A state bomb disposal service needs a remote-controlled, six-wheeled robot with a jointed arm. With it, technicians can inspect, lift and carry off a suspect object, or fire a disruptor at it, from a safe distance. The operator must see ahead, behind, at the gripper and from above the arm.

The robot works outdoors in rain and mud. The service repairs it in its own workshop and moves accessories between vehicles. These fit MIL-STD-1913 rails, and gripper tools fit an ISO 9409-1-63-4-M6 flange. A flat battery must be changed at the roadside without tools. Four firing circuits must stay safe at rest and after any single fault.

We are a small machining and welding shop and will build 12 a year. Two fitters assemble them, and product-specific tooling may cost €10,000 in all.

| Need | Target or limit |
|---|---|
| Lift close in | 50 kg |
| Lift 2,200 mm from the arm's slewing axis | 30 kg ahead, 15 kg sideways |
| Margin to tipping with those two loads | at least 8° |
| Reach, unloaded | 2,500 mm from the slewing axis, 3,000 mm above ground |
| Grip | opens 320 mm, 500 N |
| Speed on the level | 9 km/h |
| Slope | 30° |
| Mixed duty on one battery | 4 h |
| Block under any one wheel, all six staying grounded | 70 mm |
| Ground clearance | 110 mm |
| Chassis, arm aside | 1,500 mm long, 950 mm wide |
| Mass | 360 kg |
| Firing current | 1 A |
| Works cost | €120,000 |

**Design reasoning**

## What the loads ask

The arm sets most sizes. The elbow is worst off with the lower arm upright and the upper arm stretched level. Then 30 kg hangs 1.975 m out: 30 × 9.81 × 1.975 = 581 N·m, or an estimated 890 N·m with the arm's own weight. At full stretch the shoulder sees 30 × 9.81 × 2.645 = 778 N·m from the load, and about 1,400 N·m in all. The wrist's worst case is 50 kg held level: 50 × 9.81 × 0.49 = 240 N·m.

On a 30° slope, 320 kg needs 320 × 9.81 × 0.5 × 0.21 = 330 N·m at the wheels. The rear wheels carry more than their share, an estimated 86 N·m each.

## Layouts weighed

| Question | Chosen | Rejected | Why it loses |
|---|---|---|---|
| Rough ground | swinging front axle, two side rockers | six rigid wheels | a 70 mm block under one wheel lifts others off |
| Reach | 500 mm telescope | fixed upper arm of 1,485 mm | folded, its wrist would stand 390 mm ahead of the front tyres; drawn in, ours stays 110 mm behind their front |
| Shoulder | a reducer on each side | one reducer | 1,400 N·m exceeds its 780 N·m rating and its 1,150 N·m peak |
| Turret fairings | printed | moulded | left and right moulds would use up the tooling money |

## Six wheels down, but not tipping sideways

The hull stands on three points: the axle pivot and two rocker pivots. With 70 mm under a middle wheel, its rocker tilts 9.0° and the hull pitches 1.4° the other way. The sum, 10.4°, is inside the rocker's 12°.

A free axle costs side stability. At the turret, the support line lies only 348 × 310/695 = 155 mm from the centre. Locking the axle restores 348 mm. A 3 kN actuator therefore pushes a toothed pawl into a sector with 1.2° steps. The computer slews no further than 20° until switches confirm the lock. At full reach, 30 kg there shifts the centre of gravity 1,500 × sin 20° / (350 × 9.81) = 0.149 m sideways and 1,500 × cos 20° / (350 × 9.81) = 0.411 m forward, close to the front wheels, where the support line is far nearer than 155 mm. A free axle can't hold that, so the lock must seat before the arm reaches out with a load.

Each wheel has its own geared motor, partly inside the rim. This leaves the hull free for battery and electronics, and its floor flat at 130 mm.

## Torque, axis by axis

| Axis | Needs | Drive gives |
|---|---|---|
| Wheel | 86 N·m (estimate) | 90 N·m |
| Turret | on ground tilted 8°, about 1,500 × sin 8° = 210 N·m | 450 N·m |
| Shoulder | about 1,400 N·m | 2 × 8 × 133 × 0.72 = 1,530 N·m |
| Elbow | about 890 N·m | 8.5 × 161 × 0.7 = 958 N·m |
| Telescope | about 2,600 N, mostly guide friction | 2π × 2.7 × 0.8 / 0.004 = 3,390 N |
| Wrist | about 251 N·m with own weight | 15 × 30 × 0.58 = 261 N·m |
| Roll | 30 kg held 130 mm off axis: 38 N·m | 28 × 52/36 = 40 N·m |
| Jaws | 500 N | about 590 N at the least |

Pan and tilt use bought 3 N·m servos.

At turret, shoulder, elbow and wrist, slip clutches protect the gears from blows. The shoulder's slip at 2 × 0.3 × 650 N × 27 mm = 10.5 N·m, where the full load asks 7.3 N·m. The turret turns on a crossed roller ring rated at 135 kN static.

The elbow uses a strain wave set, because it fits within a housing 92 mm wide. Twelve M8 screws clamp its cup: 12 × 29 kN × 0.15 × 32 mm = 1,670 N·m, above the 1,530 N·m at which the elbow's coupling would slip if the gears had no friction. A blow must overcome that too, so the clamp isn't proven: the back-driving torque must be measured, and friction shims added if it exceeds the clamp's.

## Telescope and gripper

The sliding tube is 68 mm outside and 58 mm inside. Fully out, its guides are 119 mm apart between centres, and 30 kg bends it at the front guide with 294 N × 1.21 m = 357 N·m. A bronze key stops it turning, and ends the stroke against the front guide.

Two parallelograms keep the jaws parallel. A screw of 2 mm lead drives them and holds without a brake. With 5.8 kN at the nut, each closed link receives 114 N·m; over 190 mm that is 600 N.

## Pieces for twelve robots a year

| Family | Material | Process |
|---|---|---|
| Hull and axle plates | aluminium 5052-H32 | laser-cut, welded; flat plates, pivot seats bored |
| Deck, turret base | aluminium 6061-T6 | laser-cut; seats and grooves milled |
| Rockers, arm cheeks, elbow housing | aluminium 6061-T6 | milled; pocket corners follow the cutter |
| Rims | aluminium 6061-T6 | turned, split so that the tyre goes on |
| Gripper links and jaws | aluminium 7075-T6 | milled |
| Turret and roll gears, trunnions | alloy steel 42CrMo4 | turned, gears hobbed |
| Wheel-drive housings | steel C45 | turned from hollow bar |
| Fairings, back box | PA12 | powder printed, 3 mm walls |

The cost aim rules out castings and special reducers. Motors, reducers, bearings, ball screw, worm set, cameras, tyres and battery are bought.

## Wires through moving joints

There are no hoses. A 48 V supply and a CAN bus run along the arm, with boards in turret, lower arm, upper arm and wrist, so only eight wires each cross shoulder, elbow and telescope. The turret turns 400° in all, so loose wires in a braid can take the twist. A spiral cord crosses the telescope, and a slip ring crosses the endless roll axis.

Each firing pair rests shorted and cut off in both poles. A shot needs a key, an arming relay and that pair's own relay, the two relays switched through separate plugs.

## Building and mending it

Hull and axle box are welded and painted first. Wheel drives are built on the bench, then axle, rockers and wheels go on. The deck comes down with its slewing drive already fitted. The lower arm is set between the turret's cheeks, and the reducers are pushed in from both sides. Elbow, telescope, wrist, gripper and mast follow; covers close last.

The battery slides out behind a door held by four toggle latches. The service can take off a wheel with six screws and its drive with six more, once the drive's two cables are freed from their board; other repairs, and the hours two fitters need, must be worked out.

## Check against the brief

| Target | Verdict |
|---|---|
| 50 kg close in | to be tested; with the telescope in and the gripper hanging, the load asks about 470 N·m at the elbow |
| 30 kg ahead, 15 kg sideways | drives suffice on estimated arm weights, but only by 8% at the elbow, and by about 5% at the roll with 30 kg held 130 mm off its axis; the arm must be weighed, then both lifts tested |
| 8° to tipping | estimated 14° ahead, 11° sideways; to be tested |
| Reach | met: 2,787 mm out, 3,362 mm up |
| Grip | opening met, 360 mm; force about 590 N, to be tested |
| Speed | met: 126 rpm × π × 0.42 m = 10 km/h |
| 30° slope | to be tested; 90 N·m against 86 |
| 4 h | 2,400 Wh allows 600 W on average; to be tested |
| 70 mm block | met, 10.4° of 12° |
| Clearance | met: 128 mm under the rocker ends |
| Chassis | met: 1,340 × 846 mm over the tyres |
| Mass | met at 320 kg |
| Views | met: four cameras |
| Safe distance | radio and two aerials fitted; range to be tested, operator's console to be chosen |
| Rails and tool flange | three rails met; the flange's rim, drawn at 79.88 mm, must grow to the standard's 80 h8; a disruptor's recoil is to be worked out |
| Battery change | met without tools, but the pack weighs 24 kg; it needs a second handle, so that two can lift it |
| Four firing circuits, 1 A | 1.1 A by calculation; current and single faults to be tested; one arm board commands both relays, so its faults must be analysed first |
| Rain and mud | seals and drains fitted; to be tested |
| Tooling | not costed; no moulds or casting patterns |
| Works cost | not costed; served by plate work, printed covers and stock drives |

I accept these weak spots, but only with the changes named:

- At the very end of its reach, the rated loads leave only 2 to 3° to tipping. The computer stops any move that leaves under 5°. That limit must rise to 8°, which shortens the reach under load.
- The rockers don't lock, so no payload is rated with the arm stretched straight behind. The computer must bar a loaded arm from there, and an empty one from full stretch: that alone shifts the centre of gravity about (1,500 − 30 × 9.81 × 2.74) / (320 × 9.81) = 0.22 m back, almost to the rocker pivots, 0.225 m behind the middle axle.
- The wrist has only 4% in hand. With 50 kg and the whole arm level, the shoulder is overloaded even with the telescope in, and the elbow has almost nothing in hand. The computer must hold loads over 30 kg to a drawn-in telescope and a hanging gripper.
- A smooth 50 kg object needs a pad friction of 490/(2 × 590) = 0.42. Wet, muddy rubber may not give that, so such objects need a second pair of jaws, with thin lips that wedge under them in closing, tested with 50 kg on hard, flat ground. Lips of up to (360 − 320) / 2 = 20 mm keep the opening asked for.
- The telescope's 5.6 mm cord is coiled to a 20.5 mm radius, which is tight. Its life must be tested.

## It can still tip over or drop a bomb

The model that follows doesn't yet have the earlier axle lock, the 8° limit, the barred rear, the limit on loads over 30 kg, the lipped jaws, the full-size flange rim or the second battery handle. All seven hold up its release.

design.py (build123d, millimetres) builds the pieces and their assembly, and ends with product, the parts list, where each made piece names the folder of its shop programs. Its other words: bodies: what moves as one, the first standing still; joins: how the copies of a body hold; joints: a tree, each at 0 in the pose drawn; stops: copies that meet at the end of a range; loops: pins that close a linkage; couples: gears, screws, belts and cables; rolls: how it runs on the floor; order: each copy with the way it comes from, and how far; show: about six seconds of the product at work; along: threaded on before the wire is fixed; yearly: how many are made in a year; spec: the ratings, loads, sizes and flows of such a product; drives: what moves each axis; tools: tool points with their payload; harnesses: wires and cables with their ends, holds and runs, cut to length; tolerances: datums, sizes and fits that matter, by piece. Part 1 of 7:

FILE: design.py
"""Six-wheeled bomb disposal robot with a seven-axis arm. Forward is -y, the robot's left is +x, y = 0 is the middle axle."""
from collections import defaultdict
from contextlib import contextmanager
from functools import cache
from math import acos, asin, atan, atan2, copysign, cos, degrees, hypot, pi, radians, sin, sqrt, tan

from build123d import *


def ring(d, n, first=0, at=(0, 0)):
    """n points on a circle of diameter d."""
    return [(at[0] + d / 2 * cos(radians(first + 360 * k / n)), at[1] + d / 2 * sin(radians(first + 360 * k / n))) for k in range(n)]


def grid(xs, ys):
    return [(x, y) for x in xs for y in ys]


def corners(w, h, at=(0, 0)):
    return grid((at[0] - w / 2, at[0] + w / 2), (at[1] - h / 2, at[1] + h / 2))


def pair(half, y=0, x=0):
    return [(x - half, y), (x + half, y)]


# ---------------------------------------------------------------- sizes
CENTRE = [(0, 0)]
BOND_GAP, SEAL_GRIP = 0.06, 0.3  # play of a bonded seat; oversize of a rubber seal or plug in its bore
CORD, CORD_GROOVE = 2.5, (3.3, 1.9)  # O-ring cord; width and depth of its groove: squeezed 24%, filled 78%
SPIGOT_PLAY = 0.12  # of a large spigot or a tenon in its milled seat
SLOT_PLAY, SLOT_TRAVEL = 0.08, 2  # of a pair's second dowel, across and along its slot
SEAT_RELIEF = 0.4  # a spigot or tenon stops so far short of its floor, and only the shoulder bears
BEARING_FIT = 0.01  # interference of a bearing's rings: k5 on the shaft, N7 in the housing
PUSH_FIT = 0.02  # off a journal that enters its bearing blind, by hand: g6
PITCH = {3: 0.5, 4: 0.7, 5: 0.8, 6: 1, 8: 1.25, 10: 1.5, 12: 1.75}
CLEAR = {3: 3.4, 4: 4.5, 5: 5.5, 6: 6.6, 8: 9, 10: 11}
CAP_HEAD = {3: 5.5, 4: 7, 5: 8.5, 6: 10, 8: 13, 10: 16}  # ISO 4762
BUTTON_HEAD = {3: 5.7, 4: 7.6, 5: 9.5, 6: 10.5, 8: 14}  # ISO 7380

YAW, LIFT, UNFOLD, REACH, PITCH_DOWN = -1, 35, 29, 215, 26
TURRET_RANGE, HINGE_RANGE, STROKE, ROCK, AXLE_SWING, OPENING = 400, 220, 500, 12, 15, 360

# Bearings: bore, outside, width
WHEEL_BEARING, ELBOW_BEARING, AXLE_BEARING, SHAFT_BEARING, FEED_BEARING = (30, 55, 17), (80, 100, 10), (50, 65, 7), (20, 32, 7), (12, 28, 12)
WRIST_BEARING, WORM_BEARING, ROLL_BEARING, TAIL_BEARING, JAW_BEARING, JAW_THRUST = (50, 72, 12), (15, 35, 11.75), (50, 72, 12), (45, 58, 7), (8, 22, 7), (15, 28, 4)

# Wheels; z runs outward from the face that the drive is bolted to
TYRE_D, TYRE_W, TREAD, LUGS = 420, 150, 11, 20
WHEEL_Z, WHEEL_Y, DRIVE_X, TYRE_MID = TYRE_D / 2, (-470, 0, 450), 240, 108
BEAD_D, BEAD_GRIP, LIP_D, RIM_W, RIM_BORE = 203, 4.2, 236, 127, 192  # 8 x 5 inch rim
RIM_SPLIT, HUB_FACE, SPOKE_T = 154, 160, 4
RIM_SEAL_D, VALVE_Z, VALVE_ANGLE = 192.5, 128, 15
RIM_BOLTS, HUB_BOLTS, HUB_PILOT = ring(176, 12), ring(60, 6, 30), 36
DRIVE_BOLTS, WHEEL_MOTOR_BOLTS, DRIVE_HOLE = ring(138, 6, 30), ring(110, 4, 45), 121
WHEEL_BEARING_Z, WHEEL_MOTOR_END, HUB_TAIL, HUB_FLATS = (87, 116), 77, 22, 17

# Suspension
PIVOT_Z, ROCKER_Y, PIVOT_GAP = 225, 225, 6
TRUNNION_D, TRUNNION_BORE, PIVOT_LENGTH, BUSH_D, BUSH_FLANGE, PIVOT_D = 50, 32, 64, 56, 64, 70
TRUNNION_BOLTS, PIVOT_BOLTS = ring(78, 6, 30), ring(92, 6, 30)
PIVOT_NOSE, NIPPLE_ANGLE, NIPPLE_Z = PIVOT_D - 0.4, 120, -34
ROCKER_T, ROCKER_COVER_T, ROCKER_END, ROCKER_TOP = 45, 6, 164, 80
ROCKER_WHEELS = pair(WHEEL_Y[2] - ROCKER_Y, WHEEL_Z - PIVOT_Z)
ROCKER_SCREWS, ROCKER_TOP_SCREWS = corners(150, 128, (0, 4)), grid((ROCKER_T / 2,), (-8, 8))
STOP_REACH, STOP_Z, STOP_OUT, STOP_SCREW = 77, 380, 30, 100
STOP_POSTS = pair(STOP_REACH, STOP_Z, ROCKER_Y)
LOCK_X, LOCK_D, LOCK_STROKE, LOCK_PILOT, LOCK_LENGTH = 130, 25, 5, 36, 105
LOCK_PITCH, SECTOR_W, SECTOR_T, PAWL_T = 1.2, 28, 5, 12  # Hirth teeth of 60 degrees, so many degrees apart
LOCK_TAPER = tan(radians(LOCK_PITCH / 2)) / tan(radians(30))  # a tooth's height for each mm of radius
LOCK_DEPTH = round(LOCK_TAPER * (LOCK_X + SECTOR_W / 2) + 0.1, 1)
PAWL_BACK = PIVOT_GAP - SECTOR_T + LOCK_DEPTH - LOCK_STROKE - PAWL_T
SECTOR_GROOVES, PAWL_GROOVES, SECTOR_ANGLE = 35, 10, 26.5
LOCK_BOLTS, SECTOR_BOLTS = corners(36, 66, (LOCK_X, PIVOT_Z)), [p for r in (-8, 8) for angle in (3 - SECTOR_ANGLE, SECTOR_ANGLE - 3) for p in ring(2 * (LOCK_X + r), 1, angle)]

# Front axle box
AXLE_FRONT, AXLE_REAR, AXLE_LOW, AXLE_TOP, AXLE_FRAME_T = -578, -341, 136, 308, 8
AXLE_LID, AXLE_OPENING = (-196, 196, 150, 301), (-177, 177, 171, 281)
AXLE_LID_SCREWS = grid((-170, -85, 0, 85, 170), (162, 290)) + corners(374, 62, (0, 226))
AXLE_RIB_X, AXLE_LAMPS, LAMP_SCREWS, AXLE_SOCKET = 210, pair(163, -542), corners(29, 29), (208, -469)
RIB_H, RIB_BOW = 28, 240
AXLE_BOARD, LAMP_WAY = (0, -500), 9

# Hull
HULL_HALF, HULL_FRONT, HULL_REAR, HULL_LOW, HULL_TOP = 183, -335, 610, 130, 463
WALL, FLOOR_T, BELLY_T, DECK_T, LID_T, HATCH_T = 10, 6, 12, 15, 4, 8
HULL_IN, AXLE_IN, DECK_TOP, BELLY = HULL_HALF - WALL, DRIVE_X - WALL, HULL_TOP + DECK_T, HULL_LOW + BELLY_T
DECK_SCREW_Y, DECK_SCREW_SEAT, DECK_ROUND, DECK_SEAM = (-300, -160, -20, 280, 570), 13, 4, 0
DECK_SCREWS = grid((WALL / 2 - HULL_HALF, HULL_HALF - WALL / 2), DECK_SCREW_Y)
HATCH, LID_SCREWS = (-156, 156, 90, 588), grid((-166, 166), range(80, 599, 74)) + grid((-83, 0, 83), (80, 598))
STOP_BUTTON, KEY_SWITCH, PILOT_LAMPS, ARM_REST, DECK_RAILS = (135, 140), (110, 195), grid((145,), (105, 175)), (0, 565), pair(80, 380)
ARMING_KEY, STOP_PANEL = (140, 220), 4
CAMERA_Z, PORT_Z = 425, 362
CAMERA_SCREWS, PORT_SCREWS = corners(62, 40, (0, CAMERA_Z)), ring(66, 6, 0, (0, PORT_Z))
HULL_LAMPS, HULL_SOCKETS, AXLE_STOPS, EARTH_SCREW, SIDE_SCREW = pair(148, 437), pair(108, 404), pair(157, 384), [(93, 367)], [(85, 395)]
AXLE_STOP_PILOT, AXLE_BUFFER, BUFFER_OUT = 20, (30, 15), 21.5
BUFFER_SEAT = round((AXLE_STOPS[1][1] - PIVOT_Z) * cos(radians(AXLE_SWING)) - AXLE_STOPS[1][0] * sin(radians(AXLE_SWING)) - (AXLE_TOP - PIVOT_Z) - AXLE_BUFFER[1])
TIE_BOLTS, TAIL_LAMPS, LIFT_EYES, HANDLE_BOLTS = grid((-121, -62, 62, 121), (326,)), pair(135, 370), pair(150, 432), pair(75, 375)
SIDE_BOSS, LATCHES, LATCH_SCREWS, DECK_FRONT, VISOR_SCREWS = (560, 407), grid((HULL_REAR,), (162, 328)), grid((-72,), (-6, 6)), HULL_FRONT - 14, pair(14)
CHARGE_SOCKET = (95, 425)  # in the rear plate
DOORWAY, DOOR_SCREWS, DOOR_BUFFER, DOOR_PLAY = (-150, 150, BELLY + 6, 330), grid((-90, -30, 30, 90), (162,)), (0, 250), 2
TRAY, TRAY_Z, TRAY_T = (-160, 160, -240, 250), BELLY + 10, 3
TRAY_FEET = grid((-145, 145), (-225, 140))
HULL_BOARDS = [(-62, 150), (62, 150), (-100, -40)]  # for right rocker, left rocker, turret and lock
POWER_BOARD, COMPUTER, CONTACTOR = (10, -170), (110, -45), (0, 65)
INCLINOMETER, INCLINOMETER_SCREWS, HULL_DRAIN = (-115, -290), pair(26), (70, -280)
BATTERY, BATTERY_Y, BATTERY_Z, BATTERY_LIP = (274, 305, 174), 442, BELLY + 8, 9  # it slides out rearward
GUIDE_X, GUIDE_BOLTS, DOCK_BOLTS = 154, grid((0,), (-120, 0, 120)), pair(48, -15)

# Boards: length, width, screw pitches
DRIVE_BOARD, ARM_BOARD, MAIN_BOARD, FIRING_BOARD, BOARD_T, SPACER = (120, 64, 64, 54), (84, 72, 44, 63), (170, 90, 100, 80), (68, 36, 60, 28), 1.6, 5
AMPLIFIERS = pair(24, -1)
DRIVE_SOCKETS = {"J1": (-18, 24), "J2": (2, 24), "J4": (-52, 10), "J5": (52, 10), "J6": (52, -14)}  # 2 bus, 2 motors, encoder
WHEEL_SOCKETS = {"J1": (-18, 24), "J3": (0, 25), "J7": (16, 25), "J4": (-49.5, 5.1), "J5": (49.5, -7.1), "J6": (-50, -24), "J8": (50, 22)}  # 2 bus, lamps, 2 motors, their signals
ARM_SOCKETS = {"J1": (-42, 3), "J2": (42, 19), "J3": (-42, 19), "J4": (-42, -16), "J5": (42, 0), "J6": (35, -29), "J8": (35, -18), "J7": (8, -31), "J9": (-8, -31)}  # 3 bus, 2 motors, their encoders, shots, arming
MAIN_SOCKETS = {
    "J1": (22, 36), "J2": (-2, 36), "J3": (-70, 36), "J4": (70, 36), "J5": (-70, 10), "J6": (-10, -36), "J7": (-9, 10),  # battery, contactor, 5 bus
    "J8": (-36, 36), "J9": (-21, 36), "J10": (72, 10), "J11": (-70, -36), "J12": (70, -36), "J13": (-72, -14), "J14": (72, -12),  # hatch, coil, computer, 3 panels, radio
    "J15": (53, -26), "J16": (-30, -36),  # arming key, inclinometer
}
BUS = ("+48V", "CANH", "NETP{}", "FIREP", "GND", "CANL", "NETN{}", "FIREN")  # pin 1 onward; NET is one 100BASE-T1 link, named after its switch port
ARM_BUS, NEXT_BUS, TURRET_BUS = ((rail, *BUS[1:]) for rail in ("+ARM", "+NEXT", "+48V{}"))
SOCKET_BUS, AUX_BUS, GRIPPER_BUS = ((rail, *BUS[1:3], *BUS[4:7]) for rail in ("+SOCKET", "+AUX", "+NEXT"))
WHEEL_BUS, SOCKET_PINS, SENSOR_PINS = ((rail, "CANH", "GND", "CANL") for rail in ("+48V{}", "+SOCKET", "+AUX"))
MOTOR_PINS = ("U{}", "V{}", "W{}", "+LOW", "BRAKE{}", "+5V", "GND", "HALL1{}", "HALL2{}", "HALL3{}")
ENCODER_PINS, LAMP_PINS = ("+5V", "GND", "CLOCK{}", "DATA{}"), ("+LOW", "LAMP", "+LOW", "LAMP")
SHOT_PINS, ARMING_PINS, POST_PINS = ("+5V", "GND", "SHOT1_ON", "GND", "SHOT2_ON"), ("FIREP", "FIREN", "GND", "ARM_ON"), ("RED{}", "BLACK{}")
KEY_PINS = ("+KEY", "+KEYED", "STORE", "FIREP")  # the arming key's two poles
PANEL_PINS = ("+PANEL", "LAMP", "+SOCKET{}", "GND", "CANH", "CANL", "+PANEL", "GND", "NETP{}", "NETN{}", "+PANEL", "LAMP")  # lamp, socket, camera, lamp
HATCH_PINS, COIL_PINS = ("+AUX", "STOP", "+AUX", "GND", "STOP", "COIL"), ("STOP", "COIL")  # stop button, power lamp, drives lamp

# Turret; its frame stands on the floor under the slewing axis
TURRET_Y, TURRET_LOW, TURRET_BASE_T, TURRET_FLAT, TURRET_CORNER, TURRET_BULGE = -160, 484, 15, 140, 176, 216
TURRET_FLOOR, TURRET_ROOF, TURRET_BACK, POST_T = TURRET_LOW + TURRET_BASE_T, 582, 612, 6
FLANK_R, FLANK_SCREW_ANGLE = (TURRET_FLAT**2 + (TURRET_BULGE - TURRET_CORNER) ** 2) / 2 / (TURRET_BULGE - TURRET_CORNER), 27
FLANK_INSERTS = [(0, 568), (0, 582)]  # fixing points for accessories, closed by screws
SLEW_Z, SLEW = 437, (115, 240, 28)
SLEW_INNER_BOLTS, SLEW_OUTER_BOLTS, NECK_D, DECK_BORE = ring(139, 12, 15), ring(217, 12, 15), 165, 190
SLEW_MODULE, SLEW_TEETH, SLEW_PINION_TEETH, SLEW_GEAR_Z = 2.5, 72, 36, 398
SLEW_CENTRES, SLEW_TOOLING = SLEW_MODULE * (SLEW_TEETH + SLEW_PINION_TEETH) / 2, SLEW_INNER_BOLTS[1::4]
SLEW_PLATE_Z, SLEW_POSTS, SLEW_MOTOR_BOLTS, SLEW_MOTOR_PILOT = 378, pair(86, 110) + pair(80, 178), ring(135, 8, 22.5), 110
SLEW_FLANGE, SLEW_FLANGE_BOLTS = 3, ring(63, 8, 22.5)  # the gearhead's output, ISO 9409-1-63
SHOULDER, DRUM_D, DRUM_END, CHEEK_X, CHEEK_T, SHELL = (-95, 670), 164, 228, 107, 18, 3
BELT_CENTRES, SHOULDER_MOTOR_BOLTS = (630 - 48 * 5) / 2, ring(84, 4, 45)
SHOULDER_MOTOR, BELT_SLIDE = ring(2 * BELT_CENTRES, 1, -41.5, SHOULDER)[0], 2.5  # a jack screw slides the motor rearward to tension the belt
JACK, JACK_BOLTS, CHEEK_DOWEL_Y = (SHOULDER_MOTOR[0] - 49, SHOULDER_MOTOR[1]), [(0, -10), (0, 10)], (-23, 97)
REDUCER_PILOT, REDUCER_BOLTS, STUB_BOLTS, STUB_SQUARE = 130, ring(143, 12, 15), ring(82, 12), 56
BELT_X, PULLEY_D, PULLEY_TEETH, ARM_PASS = 164, 75.2, 48, (-85, 535)
CHEEK_BOLT_Y, TURRET_BOARD, RADIO_Y = (-118, -40, -5, 112), (0, -84), 114
FRONT_POST_SCREWS, REAR_POST_SCREWS = (grid((CHEEK_X + CHEEK_T / 2, 158), rows) for rows in ((507, 556, 590), (507, 598)))
HOOD_KNEE, HOOD_TIE_Y, HOOD_SCREW_X, HOOD_LIP_X = -88, -78, (-35, 0, 35), (-85, 0, 85)
PANEL_SCREWS, TIE_SCREWS = grid((-84, -42, 0, 42, 84), (-24,)), [(HOOD_TIE_Y, TURRET_ROOF - 8), (HOOD_KNEE, TURRET_ROOF - 16)]
HOOD_T, HOOD_BEND, AERIAL = 2, 3, (165, 45, 680)
GASKET_T, GASKET_SQUEEZE, TURRET_WAY, KERB_H, TURRET_DRAINS = 3, 0.6, 70, 6, corners(184, 250)
HOOD_EDGE, PANEL_FOOT = TURRET_FLAT - SHELL + 0.5, TURRET_FLOOR + 8
PANEL_SLOPE = degrees(atan2(TURRET_ROOF - 1 - PANEL_FOOT, HOOD_KNEE + HOOD_EDGE))

# Dry slip clutch of the shoulder's belt drives. Its nut is set until it slips at 10.5 N m (2 x 0.3 x 650 N x 27 mm); 30 kg at full reach ask 7.3
CLUTCH_D, CLUTCH_SPIGOT, CLUTCH_FLATS, CLUTCH_PLATE, LINING, CLUTCH_WHEEL, CLUTCH_SPRING, CLUTCH_WASHER = 70, 35, 27, 5, 1, 16, 5, 3
MOTOR_SHAFT, MOTOR_KEY, CLUTCH_END = 19, (6, 12.3), 2 * LINING + CLUTCH_WHEEL + CLUTCH_PLATE + CLUTCH_SPRING + 8
SHOULDER_SHAFT, CENTRE_THREAD = 43, 16
READER_SCREWS, READER_BRACKET_BOLTS = pair(11), pair(8, 52)

# Greased cone clutch of turret and wrist. It slips at 2 x 0.1 x 14.4 kN x 31 mm / sin 15 = 345 N m
CONE_D, CONE_ANGLE, CONE_LAND, CONE_LENGTH, CONE_WHEEL, CONE_PROUD, CONE_SPRING = 65, 15, 3, 13, 20, 4, 5.5
CONE_STACK = CONE_WHEEL + 2 * CONE_PROUD
CONE_END, SLEW_CONE = CONE_STACK + CONE_SPRING + 8.5, SLEW_GEAR_Z + (CLUTCH_WHEEL - CONE_STACK) / 2 - SLEW_PLATE_Z

# Lower arm; x runs from the shoulder to the elbow, z across
LOWER_ARM, ARM_HALF, ELBOW_D, FORK_IN, FORK_OUT, ARM_FLOOR, ARM_HUB_OUT = 670, 62, 146, 48, 94, 52, 104
ELBOW = (LOWER_ARM, 0)
STUB_DEPTH, STUB_FLANGE, STUB_PLAY, STUB_SEAL_Z = 24, 110, 0.4, FORK_OUT + 4.5
STUB_GROOVE_D, LEAD_ANGLE, LEAD_NOTCH = STUB_FLANGE + STUB_PLAY - 2 * CORD_GROOVE[1], 152, 58  # a shoulder motor's lead leaves it at that angle
TROUGH_R, TROUGH_V, BRIDGE_END, BRIDGE_TOP = 47, 40, 355, 30
CUSHION_U, CUSHION_T, CUSHION_ARC = (-60, 40), 7, 110
BRIDGE_BOLTS = grid((205, 265, 335), (-30,)) + [(-58, -34), (120, -34)]
ARM_COVER, ARM_COVER_T = (172, 566, -51, 51), 13
ARM_COVER_SCREWS, ARM_BLOCK, ARM_BLOCK_SCREWS = grid(range(181, 558, 94), (-45, 45)), (505, 0), corners(46, 46)
ARM_POSTS = {"Red post": pair(10, 13), "Black post": pair(10, -13)}
POST_WALL, POST_HOLE, POST_COLLAR, POST_TIP = 5, 8.2, 2, -11  # a firing post stands clear of its wall in two bushes
CAP_SCREWS, HUB_RING_SCREWS = ring(132, 8, 22.5), ring(146, 4, 45)
ARM_CROSSING, LOWER_BOARD, LOWER_FIRING, ELBOW_MOTOR_U, ELBOW_MOTOR_W = (300, -26), (430, 0), (225, 0), 540, 80
FLEX_BOLTS, SPLINE_BOLTS, BEVEL_BOLTS, AXLE_BOLTS = ring(64, 12, 15), ring(150, 12, 15), corners(68, 68), ring(62, 4, 45)
SPLINE_D, SPLINE_T, SPLINE_COVER_T, CUP_D, CUP_DEPTH, BRIDGE_DOWELS, ELBOW_DOWELS = 170, 22, 1, 127, 32, [(342, -54), (120, -52)], [(68, -76), (-84, 80)]
SMALL_MOTOR_BOLTS, COUPLING_SCREWS, FLEX_DOWELS, THRUST_WASHER = ring(30, 3, 90), pair(20, 0, 30), ring(44, 2), (106, 126, 3)
FLEX_SCREWS, FLEX_BORE, FLEX_BOSS_D, FLEX_BOSS_T, FLEX_RING_T, ELBOW_WEB, CLAMP_RING_T = ring(44, 4, 30), 32, 80, 9.5, 12, FORK_IN + 5.5, 2
QUILL_TANG, QUILL_END = 8, 80

# Upper arm; x runs forward from the elbow, y up, z to the robot's right
UPPER_ARM, TUBE_V, ELBOW_HALF, ELBOW_BACK, ELBOW_NOSE, ELBOW_TOP, ELBOW_LID_T = 985, 42, 46, -94, 235, 90, 8
TUBE_D, TUBE_BORE, TUBE_SEAT, TUBE_START, COLLAR_END, TUBE_END = 84, 74, 82, 125, 305, 774
SLIDER_D, SLIDER_BORE, SLIDER_START, SLIDER_END, SLIDER_EDGE = 68, 58, 130, 838, 1
SLIDER_MOUTH, SPIRAL_D, SPIRAL_TURNS, CORD_SEAT = (64, 8), 41, 20, 18  # the bell mouth's diameter and length
GUIDE_L, GUIDE_LIP, KEY_W, KEY_L, KEY_FLOOR, KEYWAY_R = 28, 3, 10, 90, 31, 39
GUIDE_SCREW, KEY_END = [(0, SLIDER_START + GUIDE_L / 2)], TUBE_END + GUIDE_LIP - GUIDE_L - STROKE
GLAND_START, GLAND_END, GLAND_SCREW_U, GLAND_ANGLES, TUBE_SCREW_U = 745, 787, 752, (40, 90, 140), (165, 215)
SPLINE_W, GEAR_MODULE, GEAR_CENTRES, FEED_TEETH, FEED_GEAR_U, FEED_BLOCK_U, GUARD_D = 0, 1.5, 66, 44, 90, 107, 30
THRUST_SEAT, FEED_BLOCK_SCREWS, RETAINER_SCREWS = THRUST_WASHER[2] + 0.1 - FORK_IN, grid(((FEED_BLOCK_U + TUBE_START) / 2,), (66, -45)), ring(37, 3)
FEED_LEAD = 4
ELBOW_LID_SCREWS = [(-86, 38), (-86, -38), (50, 80), (50, -80), (150, -58), (221, -20)]
BOX_SCREWS, BACK_BOX, MAST_SOCKET, UPPER_BOARD = [(-78, -30), (78, -30), (-79, 30), (80, 30)], (-150, -89, 116), (101, 24), (0, -3)
RAIL_U, RAIL_LENGTH, RAIL_WAY, RAIL_SCREWS = 160, 290, (21.4, 3.6, 9.6), grid((-120, -60, 60, 90, 120), (0,))
COLLAR_FLAT, COLLAR_SCREW_U = 45, [RAIL_U + u for u, _ in RAIL_SCREWS[3:]]  # under the rail

# Wrist; the frames of fork and head lie on the wrist axis
WRIST_BACK, THROAT, WRIST_TOP, WRIST_LOW, WRIST_R, WRIST_IN, WRIST_OUT, WRIST_COVER_T = -195, -140, 85, -12, 57, 51, 98, 4
WRIST_FLOOR, WRIST_BOSS, WRIST_SEAT, WRIST_WEB, WRIST_ROOM = 54.5, 60, 49.5, 64.5, 100
TENON, TENON_H, TENON_BOLTS, TENON_SEAT, WRIST_BOLT = (-190, -145, 10, 80), 8, [(-180, 70), (-155, 70)], 48, [(-181, 1)]
WRIST_BOARD, FIRING_SPOT, MOTOR_WAY, FIRING_WAY, LEAD_WAY = (-84, 33), (-107, 14), (-152, 0), (-167, 0), (-171, -149, TUBE_V - 13, TUBE_V + 13)
SOCKET_SCREW_U, PLUG_SINK, WRIST_READER = -183, 2, (0, -37.5)
WRIST_COVER_SCREWS = {s: [(-191, 18), (-130, 81.7), (-55, 81.7), corner, (50, -21), (-14, -52), (-120, -9)] for s, corner in ((-1, (38, 80)), (1, (38, 66)))}
WORM_MODULE, WORM_TEETH, WORM_D, WORM_HALF, WORM_SEAT, WORM_MOUNT_U, WORM_BACKLASH, WORM_SHIM = 3, 30, 24, 22, 33, -53.5, 0.24, 1
WORM_CAP_SCREWS, WORM_FOOT_SCREWS, WORM_MOTOR_BOLTS, WORM_MOTOR = ring(43, 4, 35) + ring(43, 4, 55), (-31.5, -24), ring(35, 4, 45), (42, 128)
WORM_LEAD, WORM_WHEEL_D, WRIST_CONE = pi * WORM_MODULE, WORM_MODULE * WORM_TEETH, WRIST_SEAT + WRIST_BEARING[2] + 0.5
WORM_V, WORM_W = (WORM_WHEEL_D + WORM_D) / 2, WRIST_CONE + CONE_STACK / 2
POD, POD_SCREWS, POD_POSTS = (-186, -146, 0, 68), [(-177, 58), (-154, 10)], [(-173, 36), (-173, 18)]
HEAD_HALF, HEAD_BACK, HEAD_FRONT, HEAD_TOP, HEAD_LOW, BARREL_D, BARREL_START, FLANGE_U = 45, -60, 112, 70, -72, 108, 100, 135
ROLL_SEAT, STUB_D, ROLL_KEY, ROLL_PINION_W, ROLL_GEAR_W, FEED_GEAR_W = 84, 104, (6.1, 26.8), 10, 12, 8
STOUT_SHAFT, STOUT_KEY, TANG, TANG_START = 12, (4, 7.8), 6, 2.3  # of the wrist, roll and jaw motors
ROLL_V, ROLL_TEETH, ROLL_PINION_TEETH, ROLL_GEAR_U, ROLL_WALL = -28, 52, 36, 94, 70
ROLL_MOTOR_V = ROLL_V + GEAR_CENTRES
STUB_SEAT, STUB_FACE, WRIST_STUB_BOLTS, ROLL_RING_SCREWS = 42, 47, ring(92, 10, 18), ring(97, 10)
HEAD_LID_SCREWS, CAN_D, CAN_SEAT, CAN_SEAT_DEPTH, SLIP_RING_SCREWS = grid((-12, 30, 74), (-31.5, 31.5)), 64, 56, 12, pair(17)
HEAD_LID, UNDER_LID_U, HEAD_BELLY = (-18, HEAD_FRONT - 1, -36, 36), -22, -83

# Gripper; y runs forward from the roll flange, z up
OUTER_PIVOT, INNER_PIVOT, LINK, LINK_W, LINK_H = (58, 85), (34, 106), 190, 18, 22
LEVER, LEVER_ANGLE, ROD, ROD_PIN_D, NUT_PIN, JAW_LEAD = 40, 62, 50, 6, 14, 2
PALM_GAP, PALM_T, PIN_D, JAW_START, JAW_TIP, JAW_H = 16, 8, 8, 308, 402, 36
FLANGE_D, FLANGE_BORE, FLANGE_BOLTS, FLANGE_PIN = 80, 40, ring(63, 4, 45), ring(63, 1)  # ISO 9409-1-63-4-M6
THRUST_FLOOR, TONGUE_END, THRUST_PLATE_T, THRUST_SCREWS, JAW_MOTOR_BOLTS, JAW_VEE = 21, 39, 8, pair(21), pair(13), (26, 6)
PALM_DOWEL_FIT = {"size": "H7", "position": 0.015}  # both dowels bear, so neither has a slot
PALM_SCREWS, PALM_DOWELS, NOSE_SCREWS, TONGUE_HALF = pair(29, 31.5), pair(18.5, 31.5), corners(33, 11, (0, 167)), 37
JAW_SCREWS, JAW_SOCKETS, GRIP_CAMERA_SCREWS = grid((324, 378), (-11.5, 11.5)), grid((394,), (-11.5, 11.5)), pair(10, 110)
PALM_PIVOTS = [(s * x, y) for s in (1, -1) for x, y in (OUTER_PIVOT, INNER_PIVOT)]
JAW_SWING, JAW_PAD = degrees(asin(OPENING / 2 / LINK)), (JAW_TIP - JAW_START - JAW_VEE[0]) / 2

# Mast; z runs up from the top of the elbow housing
MAST_U, MAST_HINGE, MAST_D, MAST_TUBE, PAN_LOW, PAN_TOP, TILT_Z = 280, 36, 28, (66, 184), 238, 314, 425
HEAD_ARM_IN, HEAD_ARM_T, CAMERA_D, CAMERA_L, LAMP_ANGLES = 39, 30, 76, 144, (160, 200)
SERVO_CASE_BOLTS, SERVO_HORN_BOLTS, CAMERA_BACK_SCREW = ring(33, 3, 90), ring(16, 3, 90), [(0, 3.5 - CAMERA_L / 2)]
PAN_SERVO, TILT_SERVO, PAN_INLET, LAMP_Z, LAMP_SCREW = 46, (23, 55), PAN_LOW + 15, CAMERA_L / 2 - 25, -35
HEAD_COVER_SCREWS, YOKE_SCREWS, FOOT_SCREWS = corners(58, 166, (0, -42)), pair(18, -99), pair(10)

# Turned threads: diameter, pitch, start, end, outside
HUB_THREAD, TRUNNION_THREAD, CLUTCH_THREAD = (30, 1.5, 79, 88.5, True), (45, 1.5, -79, -66.3, True), (30, 1.5, CLUTCH_END + CLUTCH_WASHER, 27.3, True)
STAR_THREAD, SPINDLE_THREAD, JAW_THREAD = (30, 1.5, 0, 10, False), (50, 1.5, 81, 95.5, True), (12, JAW_LEAD, 155, 76, True)
CONE_THREAD, STUB_THREAD = ((30, 1.5, z + CONE_END, z + CONE_STACK + 0.8, True) for z in (0, WRIST_CONE))


# ---------------------------------------------------------------- sketches and features
ALONG_X, ALONG_Y = Plane.YZ, Plane.ZX  # their points read (y, z) and (z, x)


def outline(*points):
    """A polygon of (x, y) or (x, y, corner radius)."""
    if sum(a[0] * b[1] - a[1] * b[0] for a, b in zip(points, points[1:] + points[:1])) < 0:
        points = points[::-1]
    with BuildSketch() as sketch:
        Polygon(*[p[:2] for p in points], align=None)
        for x, y, radius in (p for p in points if len(p) == 3 and p[2]):
            fillet(sketch.vertices().sort_by_distance((x, y, 0))[0], radius)
    return sketch.sketch


def rect(x0, x1, y0, y1, radius=0):
    return outline((x0, y0, radius), (x1, y0, radius), (x1, y1, radius), (x0, y1, radius))


def discs(d, points=CENTRE):
    with BuildSketch() as sketch:
        with Locations(*points):
            Circle(d / 2)
    return sketch.sketch


def slot(a, b, width):
    with BuildSketch() as sketch:
        SlotCenterPoint(((a[0] + b[0]) / 2, (a[1] + b[1]) / 2), b, width)
    return sketch.sketch


def blended(shape, radius):
    """The sketch with its inside corners rounded."""
    return Sketch([Face(shape.face().outer_wire().offset_2d(radius).offset_2d(-radius))])


def flatted(d, across):
    return discs(d) & rect(-d, d, -across / 2, across / 2)


def keyed(d, width, reach):
    return discs(d) + rect(0, reach, -width / 2, width / 2)


def shifted(points, by):
    return [(x + by[0], y + by[1]) for x, y in points]


def teeth(module, count, backlash=0.15, helix=0):
    """An involute wheel of 20 degrees, with a tooth on +x."""
    angle = atan(tan(radians(20)) / cos(radians(helix)))
    pitch = module * count / 2 / cos(radians(helix))
    base, tip, root = pitch * cos(angle), pitch + module, pitch - 1.25 * module
    start = max(base, root)

    def half(r):
        pressure = acos(min(base / r, 1))
        return pi / 2 / count - backlash / 2 / pitch + tan(angle) - angle - tan(pressure) + pressure

    def at(r, a):
        return r * cos(a), r * sin(a)

    edges, step = [], 2 * pi / count
    for a in (k * step for k in range(count)):
        for s in (-1, 1):
            edges.append(Edge.make_three_point_arc(*[at(r, a + s * half(r)) for r in (start, (start + tip) / 2, tip)]))
            if start > root:
                edges.append(Edge.make_line(at(root, a + s * half(start)), at(start, a + s * half(start))))
        edges.append(Edge.make_line(at(tip, a - half(tip)), at(tip, a + half(tip))))
        edges.append(Edge.make_line(at(root, a + half(start)), at(root, a + step - half(start))))
    return Sketch([Face(Wire.combine(edges)[0])])


def pad(sketch, z0, z1, on=Plane.XY, mode=Mode.ADD):
    extrude(on.offset(min(z0, z1)) * sketch, abs(z1 - z0), dir=on.z_dir, mode=mode)


def pocket(sketch, z0, z1, on=Plane.XY):
    pad(sketch, z0, z1, on, Mode.SUBTRACT)


def turned(*profile, on=Plane.XY, at=(0, 0), mode=Mode.ADD):
    """Revolves corners (diameter, z) or (diameter, z, chamfer)."""
    spots, points = [Vector(p[0] / 2, p[1]) for p in profile], []
    for k, p in enumerate(profile):
        here = spots[k]
        points += [here + (spots[n % len(spots)] - here).normalized() * p[2] for n in (k - 1, k + 1)] if len(p) == 3 else [here]
    frame = on.location * Pos(*at)
    revolve(frame * Plane.XZ.location * outline(*[(p.X, p.Y) for p in points]), Axis(frame.position, on.z_dir), mode=mode)


def sleeve(bore, d, z0, z1, edge=0.0):
    lead = (edge,) if edge else ()
    turned((bore, z0, *lead), (d, z0, *lead), (d, z1, *lead), (bore, z1, *lead))


def holes(points, d, z0, z1, on=Plane.XY):
    pocket(discs(d, points), z0, z1, on)


def taps(points, m, z0, z1, on=Plane.XY):
    """Blind threads from the mouth z0 to z1; the tap drill goes two pitches further."""
    holes(points, m, z0, z1, on)
    holes(points, m - PITCH[m], z0, z1 + 2 * PITCH[m] * (1 if z1 > z0 else -1), on)


def counterbores(points, m, mouth, seat, end, on=Plane.XY):
    holes(points, CAP_HEAD[m] + 1, mouth, seat, on)
    holes(points, CLEAR[m], seat, end, on)


def rim_edges(part, axis=Axis.Z, end=-1):
    """The outer edges of the part's last or first face along the axis."""
    return part.faces().filter_by(axis).sort_by(axis)[end].outer_wire().edges()


def radial(angle):
    """The plane whose z points outward at that angle round Z; its points read (across, z)."""
    return Plane((0, 0, 0), (-sin(radians(angle)), cos(radians(angle)), 0), (cos(radians(angle)), sin(radians(angle)), 0))


def hexagon(across):
    return outline(*ring(across / cos(pi / 6), 6))


def named(pins, tag=""):
    """A socket's nets, for that axis, channel or switch port."""
    return [net.format(tag) for net in pins]


def board_holes(board, at=(0, 0), across=False):
    return corners(board[3], board[2], at) if across else corners(board[2], board[3], at)


# ---------------------------------------------------------------- standard parts
def make_cap_screw(m, length):
    with BuildPart() as screw:
        turned((0, -length), (m, -length, 0.1 * m), (m, 0), (CAP_HEAD[m], 0), (CAP_HEAD[m], m, 0.1 * m), (0, m))
        pocket(hexagon(0.8 * m), 0.45 * m, m)
    return screw.part


def make_button_screw(m, length):
    d, h = BUTTON_HEAD[m], 0.55 * m
    with BuildPart() as screw:
        turned((0, -length), (m, -length, 0.1 * m), (m, 0), (d, 0), (d, 0.15 * h), (0.82 * d, 0.62 * h), (0.45 * d, h), (0, h))
        pocket(hexagon(0.6 * m), 0.3 * h, h)
    return screw.part


def make_set_screw(m, length):
    with BuildPart() as screw:
        turned((0, -length), (m, -length, 0.15 * m), (m, 0), (0, 0))
        pocket(hexagon(m / 2), -m / 2, 0)
    return screw.part


def make_dowel(d, length):
    with BuildPart() as pin:
        turned((0, 0), (d, 0, 0.5), (d, length, 0.5), (0, length))
    return pin.part


def make_ring(bore, d, width):
    with BuildPart() as part:
        sleeve(bore, d, 0, width)
    return part.part


def make_lip_seal(bore, d, width):
    return make_ring(bore - SEAL_GRIP, d + SEAL_GRIP, width)


def grown(opening, radius, by):
    x0, x1, y0, y1 = opening
    return rect(x0 - by, x1 + by, y0 - by, y1 + by, radius + by)


def cord_groove(opening, radius, face):
    """Runs between an opening and its lid's screws."""
    width, depth = CORD_GROOVE
    pocket(grown(opening, radius, 1.5 * width) - grown(opening, radius, 0.5 * width), face - depth, face)


def make_cord_seal(opening, radius):
    with BuildPart() as seal:
        line = (Pos(0, 0, CORD / 2 - CORD_GROOVE[1]) * grown(opening, radius, CORD_GROOVE[0])).face().outer_wire()
        sweep(Plane(line @ 0, z_dir=line % 0) * discs(CORD), line)
    return seal.part


def make_o_ring(d):
    """d: at the middle of the cord."""
    with BuildPart() as seal:
        Torus(d / 2, CORD / 2)
    return seal.part


def make_inner_ring(bore, d, width):
    return make_ring(bore - BEARING_FIT, bore + 0.32 * (d - bore), width)


def make_outer_ring(bore, d, width):
    """The outer ring with its rolling elements and shields, which stand back from the faces."""
    track, land = bore + 0.32 * (d - bore) + 0.1, d - 0.32 * (d - bore)
    with BuildPart() as part:
        turned((track, 0.5), (land, 0.5), (land, 0), (d + BEARING_FIT, 0, 0.4), (d + BEARING_FIT, width, 0.4), (land, width), (land, width - 0.5), (track, width - 0.5))
    return part.part


def make_lock_nut(m, d, width):
    """DIN 981 slotted nut."""
    with BuildPart() as nut:
        turned((m, 0), (d, 0), (d, width, 1.5), (m, width))
        with PolarLocations(d / 2, 4):
            Box(4, 5, 3 * width, mode=Mode.SUBTRACT)
    return nut.part


def make_thin_nut(m, across, height=None):
    with BuildPart() as nut:
        pad(hexagon(across) - discs(m), 0, height or m / 2)
    return nut.part


def make_insert():
    with BuildPart() as insert:
        sleeve(5, 6, -8, 0)
    return insert.part


def make_tie_mount():
    with BuildPart() as mount:
        pad(rect(-6, 6, -6, 6, 1), 0, 1)
        pad(rect(-5, 5, -3, 3), 1, 4)
        pocket(rect(-2.5, 2.5, -3, 3), 1, 2.6)
    return mount.part


def make_board(board):
    with BuildPart() as part:
        pad(rect(-board[0] / 2, board[0] / 2, -board[1] / 2, board[1] / 2), 0, BOARD_T)
        holes(board_holes(board), 3.2, 0, BOARD_T)
    return part.part


def make_drive_board():
    return make_board(DRIVE_BOARD)


def make_wheel_board():
    return make_board(DRIVE_BOARD)


def make_arm_board():
    pegs = {"J1": (-2.35, 2.35), "J2": (-2.35, 2.35), "J3": (0,), "J4": (-3.85, 3.85), "J5": (-3.85, 3.85)}  # Micro-Fit 3.0 headers
    with BuildPart() as part:
        add(make_board(ARM_BOARD))
        holes([(copysign(37.24, x), y + dy) for ref, (x, y) in ARM_SOCKETS.items() for dy in pegs.get(ref, ())], 3, 0, BOARD_T)
    return part.part


def make_firing_board():
    return make_board(FIRING_BOARD)


def make_power_board():
    return make_board(MAIN_BOARD)


def make_small_motor(d, length, bolts=SMALL_MOTOR_BOLTS, shaft=8, m=3):
    """A round gear motor's case: face on z = 0, with a pilot of 20."""
    with BuildPart() as case:
        turned((0, -length), (d, -length, 1), (d, -0.45 * length - 1), (d - 1, -0.45 * length), (d, -0.45 * length + 1), (d, 0), (20, 0), (20, 2), (shaft + 0.1, 2), (shaft + 0.1, -10), (0, -10))
        holes(bolts, m, 0, -7)
    return case.part


def make_small_shaft(length):
    """Its output shaft, with a flat toward +y."""
    with BuildPart() as shaft:
        pad(discs(8), -10, length)
        pocket(rect(-4, 4, 3, 4), 4, length)
    return shaft.part


def make_tang_shaft():
    with BuildPart() as shaft:
        pad(discs(STOUT_SHAFT), -10, TANG_START)
        pad(flatted(STOUT_SHAFT, TANG), TANG_START, TANG_START + TANG)
    return shaft.part


def tang_slot(face):
    """In the shaft that a motor with its face at that z drives."""
    pocket(rect(-10, 10, -TANG / 2 - 0.05, TANG / 2 + 0.05), face, face + TANG_START + TANG + 0.2)


def dowel_holes(points, d, face, depth, on=Plane.XY):
    """Reamed H7, and 1.5 deeper than the dowel goes."""
    holes(points, d, face, face + depth + copysign(1.5, depth), on)


def dowel_slot(points, d, z0, z1):
    """For the second of two dowels. It points at the first, so that their distance may scatter."""
    (x0, y0), (x1, y1) = points
    pocket(Pos(x1, y1) * Rot(0, 0, degrees(atan2(y1 - y0, x1 - x0))) * slot(*pair(SLOT_TRAVEL / 2), d + SLOT_PLAY), z0, z1)


def make_keyed_shaft(end):
    """With a key to DIN 6885 and a centre thread to DIN 332; the end washer's seat in the clutch's hub lies 1 beyond it."""
    collar = end + 1 - CLUTCH_END - CLUTCH_PLATE
    with BuildPart() as shaft:
        pad(discs(MOTOR_SHAFT - 0.01), -15, end)
        pad(discs(25), collar - 2.5, collar)
        pad(keyed(MOTOR_SHAFT - 0.01, MOTOR_KEY[0], MOTOR_KEY[1] - 0.3), end - 38, end - 2)
        holes(CENTRE, 6, end - CENTRE_THREAD, end)
    return shaft.part


def make_encoder_reader(nose=0):
    """nose: how far the sensor stands out under its flange."""
    with BuildPart() as reader:
        pad(rect(-15, 15, -6, 6, 2), 0, 7)
        pad(discs(10), -nose, 7)
        holes(READER_SCREWS, CLEAR[3], 0, 7)
    return reader.part


def make_rail():
    """MIL-STD-1913 accessory rail."""
    half = [(7.8, 0), (7.8, 3.4), (10.6, 6.2), (10.6, 6.7), (7.8, 9.5)]
    with BuildPart() as rail:
        pad(outline(*half, *[(-y, z) for y, z in half[::-1]]), -RAIL_LENGTH / 2, RAIL_LENGTH / 2, ALONG_X)
        with Locations((0, 0, 9.5)), GridLocations(10, 0, 28, 1):
            Box(5.2, 24, 6, mode=Mode.SUBTRACT)
        counterbores(RAIL_SCREWS, 4, 9.5, 4, 0)
    return rail.part


# ---------------------------------------------------------------- wheels
def tyre_section(inset):
    """The casing's section, or with an inset the air within."""
    top, wall, bead = TYRE_D / 2 - TREAD - inset, TYRE_W / 2 - 2 - inset, RIM_W / 2 - inset
    half = [((BEAD_D - BEAD_GRIP) / 2, bead), (LIP_D / 2 + 1, bead), (150, wall, 60), (top - 13, wall - 7, 24 - inset), (top, 22, 80)]
    return Plane.XZ * outline(*half, *[(r, -z, *corner) for r, z, *corner in half[::-1]])


def make_tyre():
    """16 x 6.50-8: a row of chevrons between short shoulder lugs and long, dimpled ones."""
    with BuildPart() as chevron:
        pad(outline((-18, -9), (-18, 9), (2, 32), (18, 32), (-1, 6), (-1, -6), (18, -32), (2, -32)), 188, TYRE_D, radial(0))
        pad(Rot(0, 0, 180) * discs(TYRE_D), -TYRE_W, TYRE_W, mode=Mode.INTERSECT)
    lugs = [chevron.part]
    for angle, width, start, end in ((5, 19, (206, 38), 162), (14, 14, (203, 47), 170)):
        for s in (1, -1):
            with BuildPart() as lug:
                section = [start, (196, 64), (186, 73), (end, TYRE_W / 2), (end, 62), (185, start[1])]
                pad(outline(*[(r, s * z) for r, z in section]), -width / 2, width / 2, radial(angle - 90))
                if width > 15:
                    pocket(outline((200, s * 45), (210, s * 49), (205, s * 62), (195, s * 58)), -4, 4, radial(angle - 90))
            lugs.append(lug.part)
    with BuildPart() as tyre:
        revolve(Rot(0, 0, 9.5) * tyre_section(0), Axis.Z)
        with PolarLocations(0, LUGS):
            add(lugs)
        revolve(tyre_section(7), Axis.Z, mode=Mode.SUBTRACT)
    return tyre.part


def make_rim():
    lip = TYRE_MID - RIM_W / 2
    with BuildPart() as rim:
        turned((RIM_BORE, lip - 5, 2), (LIP_D, lip - 5, 1.5), (LIP_D, lip, 1), (BEAD_D, lip), (BEAD_D, RIM_SPLIT, 1), (160, RIM_SPLIT, 1), (160, RIM_SPLIT - 12), (RIM_BORE, RIM_SPLIT - 12))
        holes(RIM_BOLTS, 6, RIM_SPLIT - 12, RIM_SPLIT)
        pocket(discs(RIM_SEAL_D + CORD_GROOVE[0]) - discs(RIM_SEAL_D - CORD_GROOVE[0]), RIM_SPLIT - CORD_GROOVE[1], RIM_SPLIT)
        holes([(0, VALVE_Z)], 8.5, RIM_BORE / 2 - 1, BEAD_D / 2, radial(VALVE_ANGLE))
    return rim.part


def make_tyre_valve():
    """z is the distance from the wheel's axis; the stem looks out between two spokes."""
    inside, outside = RIM_BORE / 2 - 0.3, BEAD_D / 2
    with BuildPart() as valve:
        turned((0, 65), (11, 65, 1), (11, inside - 4), (14, inside - 4), (14, inside), (8.5 + SEAL_GRIP, inside), (8.5 + SEAL_GRIP, outside), (14, outside), (13, outside + 3), (0, outside + 3))
        pad(discs(8, [(70, 0)]), 0, 40, ALONG_Y)
        holes(CENTRE, 3, 68.5, outside + 3)
        holes([(70, 0)], 2.5, 0, 40, ALONG_Y)
    return valve.part


def make_rim_ring():
    lip = TYRE_MID + RIM_W / 2
    with BuildPart() as part:
        turned((160, RIM_SPLIT), (BEAD_D, RIM_SPLIT, 1), (BEAD_D, lip), (LIP_D, lip, 1), (LIP_D, lip + 6, 1.5), (LIP_D - 12, lip + 6), (LIP_D - 18, lip + 3), (RIM_BORE, lip + 3, 3), (RIM_BORE, HUB_FACE), (160, HUB_FACE))
        holes(RIM_BOLTS, CLEAR[6], RIM_SPLIT, HUB_FACE)
    return part.part


def make_spoke_disc():
    spoke = outline((36, -7.5), (94, -11, 4), (94, 11, 4), (36, 7.5))
    with BuildPart() as disc:
        pad(discs(92) + [Rot(0, 0, 360 * k / len(RIM_BOLTS)) * spoke for k in range(len(RIM_BOLTS))], 0, SPOKE_T)
        holes(CENTRE, HUB_PILOT + 0.4, 0, SPOKE_T)
        holes(HUB_BOLTS, CLEAR[8], 0, SPOKE_T)
        holes(RIM_BOLTS, CLEAR[6], 0, SPOKE_T)
    return disc.part


def make_wheel_hub():
    bore, _, width = WHEEL_BEARING
    shoulder = WHEEL_BEARING_Z[1] + width
    with BuildPart() as hub:
        turned((0, 64), (HUB_TAIL, 64, 1), (HUB_TAIL, 79), (bore, 79, 1), (bore, shoulder), (40, shoulder, 1), (40, 148), (82, 148, 1), (82, HUB_FACE, 1), (HUB_PILOT, HUB_FACE), (HUB_PILOT, HUB_FACE + 6, 1), (0, HUB_FACE + 6))
        pocket(discs(bore) - flatted(bore, HUB_FLATS), 64, 78)
        holes(HUB_BOLTS, 8, 148, HUB_FACE)
    return hub.part


def make_drive_housing():
    _, seat, width = WHEEL_BEARING
    inner, outer, room = WHEEL_BEARING_Z[0] + width, WHEEL_BEARING_Z[1], WHEEL_MOTOR_END + 2
    with BuildPart() as housing:
        turned((101, 0, 0.5), (154, 0, 1), (154, 10, 1), (110, 10), (110, room + 8, 3), (70, room + 8), (70, 143, 1), (seat, 143, 1), (seat, outer), (49, outer), (49, inner), (seat, inner), (seat, room, 1), (101, room))
        holes(DRIVE_BOLTS, CLEAR[8], 0, 10)
        taps(WHEEL_MOTOR_BOLTS, 4, 0, 7.2)
    return housing.part


def make_wheel_motor():
    with BuildPart() as case:
        turned((0, -40), (100, -40, 3), (100, -6), (120, -6), (120, 0), (100, 0), (100, WHEEL_MOTOR_END, 2), (36.2, WHEEL_MOTOR_END), (36.2, 58), (0, 58))
        holes(WHEEL_MOTOR_BOLTS, CLEAR[4], -6, 0)
    return case.part

def make_wheel_motor_output():
    """The planet carrier, with the socket for the hub's tail."""
    with BuildPart() as output:
        pad(discs(36), 58, WHEEL_MOTOR_END)
        pocket(flatted(HUB_TAIL + 0.04, HUB_FLATS + 0.04), 64, WHEEL_MOTOR_END)
    return output.part


# ---------------------------------------------------------------- suspension; z = 0 on the hull's outer face
def make_pivot_housing():
    """Its nose carries the seal; the room between its bushes holds the grease."""
    end, nose = PIVOT_GAP - 3, PIVOT_GAP - 0.6
    with BuildPart() as housing:
        rim = [(PIVOT_NOSE, -WALL), (PIVOT_NOSE, nose, 0.8), (BUSH_FLANGE + 1, nose), (BUSH_FLANGE + 1, end)]
        turned((BUSH_D, end - PIVOT_LENGTH, 0.5), (PIVOT_D, end - PIVOT_LENGTH, 1), (PIVOT_D, -WALL - 12), (110, -WALL - 12, 1), (110, -WALL), *rim, (BUSH_D, end, 0.5))
        holes(PIVOT_BOLTS, CLEAR[8], -WALL - 12, -WALL)
        holes([(0, NIPPLE_Z)], 6, BUSH_D / 2 - 1, PIVOT_D / 2, radial(NIPPLE_ANGLE))
    return housing.part


def make_pivot_seal():
    """Its back lies on the hull, and its lip on axle or rocker; spent grease lifts the lip."""
    bore, lip = 68, PIVOT_GAP + SEAL_GRIP  # stretched over the housing's nose
    with BuildPart() as seal:
        turned((bore, 0), (82, 0), (82, 2), (92, lip - 1.3), (91, lip), (79, 4), (bore, 4))
    return seal.part


def make_grease_nipple():
    with BuildPart() as nipple:
        turned((2, -5.5), (6, -5.5, 0.5), (6, 3), (4.5, 5), (6.5, 7), (6.5, 10, 1.5), (0, 10), (0, 8), (2, 8))
        pad(hexagon(7) - discs(2), 0, 3)
    return nipple.part


def make_pivot_bush():
    with BuildPart() as bush:
        turned((TRUNNION_D, -22, 0.5), (BUSH_D + 0.06, -22, 0.8), (BUSH_D + 0.06, 0), (BUSH_FLANGE, 0), (BUSH_FLANGE, 2.9), (TRUNNION_D, 2.9, 0.5))
    return bush.part


def make_trunnion():
    seat, shoulder, journal = PIVOT_GAP + WALL, PIVOT_GAP - 6 - PIVOT_LENGTH, TRUNNION_D - 0.08
    with BuildPart() as trunnion:
        turned((TRUNNION_BORE, shoulder - 15, 1.5), (45, shoulder - 15, 1), (45, shoulder - 3), (42.5, shoulder - 3), (42.5, shoulder), (journal, shoulder, 0.5), (journal, seat), (96, seat), (96, seat + 8, 1), (TRUNNION_BORE, seat + 8, 5))
        holes(TRUNNION_BOLTS, CLEAR[8], seat, seat + 8)
    return trunnion.part


def rocker_outline():
    (rear, low), (front, _) = ROCKER_WHEELS
    return blended(discs(ROCKER_END, ROCKER_WHEELS) + outline((rear, low + 40), (-110, ROCKER_TOP, 40), (110, ROCKER_TOP, 40), (front, low + 40), (front, -72), (rear, -72)), 20)


def make_rocker():
    with BuildPart() as rocker:
        pad(rocker_outline(), 0, ROCKER_T)
        pocket(discs(DRIVE_HOLE + 1, ROCKER_WHEELS) + rect(-200, 200, -37, 7) + rect(-135, 135, -52, 60, 14), WALL, ROCKER_T)
        holes(CENTRE, TRUNNION_D, 0, WALL)
        holes(TRUNNION_BOLTS, 8, 0, WALL)
        for wheel in ROCKER_WHEELS:
            taps(shifted(DRIVE_BOLTS, wheel), 8, ROCKER_T, ROCKER_T - 17)
        taps(ROCKER_SCREWS, 5, ROCKER_T, ROCKER_T - 12)
        taps(ROCKER_TOP_SCREWS, 4, ROCKER_TOP, ROCKER_TOP - 10, ALONG_Y)
    return rocker.part


def make_rocker_cover():
    with BuildPart() as cover:
        pad(rocker_outline(), 0, ROCKER_COVER_T)
        holes(ROCKER_WHEELS, DRIVE_HOLE, 0, ROCKER_COVER_T)
        for wheel in ROCKER_WHEELS:
            holes(shifted(DRIVE_BOLTS, wheel), CLEAR[8], 0, ROCKER_COVER_T)
        holes(ROCKER_SCREWS, CLEAR[5], 0, ROCKER_COVER_T)
    return cover.part


def make_stop_post():
    with BuildPart() as post:
        turned((0, 0), (62, 0), (62, 6, 2), (46, 6), (46, 46, 2), (0, 46))
        taps(CENTRE, 10, 0, 17)
        holes([(STOP_OUT, 0)], 10, -23, 23, ALONG_Y)
    return post.part


def make_lock_case():
    with BuildPart() as case:
        pad(rect(-25, 25, -41, 41, 4), 0, 8)
        pad(rect(-25, 25, -25, 25, 4), 8, LOCK_LENGTH)
        pad(discs(LOCK_PILOT - 0.05), -WALL, 0)
        holes(CENTRE, LOCK_D + 0.1, -WALL, 45)
        holes(shifted(LOCK_BOLTS, (-LOCK_X, -PIVOT_Z)), CLEAR[6], 0, 8)
    return case.part


def make_lock_pin():
    """The actuator's rod, which doesn't turn; its tongue clocks the pawl."""
    face = -WALL - PAWL_BACK
    with BuildPart() as pin:
        pad(discs(LOCK_D), face, 45)
        pad(flatted(LOCK_D, 12), face - 2, face)
        holes(CENTRE, 5, face - 2, face + 10)
    return pin.part


def lock_grooves(count):
    """The angles of so many grooves, either side of +x."""
    return [LOCK_PITCH * (k - (count - 1) / 2) for k in range(count)]


def groove_depth(r):
    """The roots fall and the crests rise outward, so that each crest is sharp from end to end."""
    return (LOCK_DEPTH + LOCK_TAPER * r) / 2


def serrate(count, face):
    """Vee grooves that point at the axle's pivot, which is the origin."""
    inner, outer, half = LOCK_X - 16, LOCK_X + 16, 3 * tan(radians(30))
    vee = outline((0, 0), (half, 3), (-half, 3))
    for angle in lock_grooves(count):
        start, end = (radial(angle).offset(r).location * Pos(0, face - groove_depth(r)) for r in (inner, outer))
        run = end.position - start.position
        extrude(start * vee, run.length, dir=run.normalized(), mode=Mode.SUBTRACT)


def make_lock_pawl():
    """Its crests are round, with no lands: the flanks turn the axle by up to half a pitch as it seats, and lean too far to jam"""
    with BuildPart() as pawl:
        pad(rect(LOCK_X - 14, LOCK_X + 14, -12, 12), 0, PAWL_T)
        serrate(PAWL_GROOVES, PAWL_T)
        fillet([edge for edge in pawl.edges().filter_by_position(Axis.Z, PAWL_T - 0.5, PAWL_T) if edge.length > LOCK_D], 0.1)
        pad(Pos(LOCK_X, 0) * flatted(LOCK_D, 22), 0, PAWL_T, mode=Mode.INTERSECT)
        pocket(rect(LOCK_X - LOCK_D, LOCK_X + LOCK_D, -6.03, 6.03), 0, 2)
        counterbores([(LOCK_X, 0)], 5, PAWL_T, 4, 0)
    return pawl.part
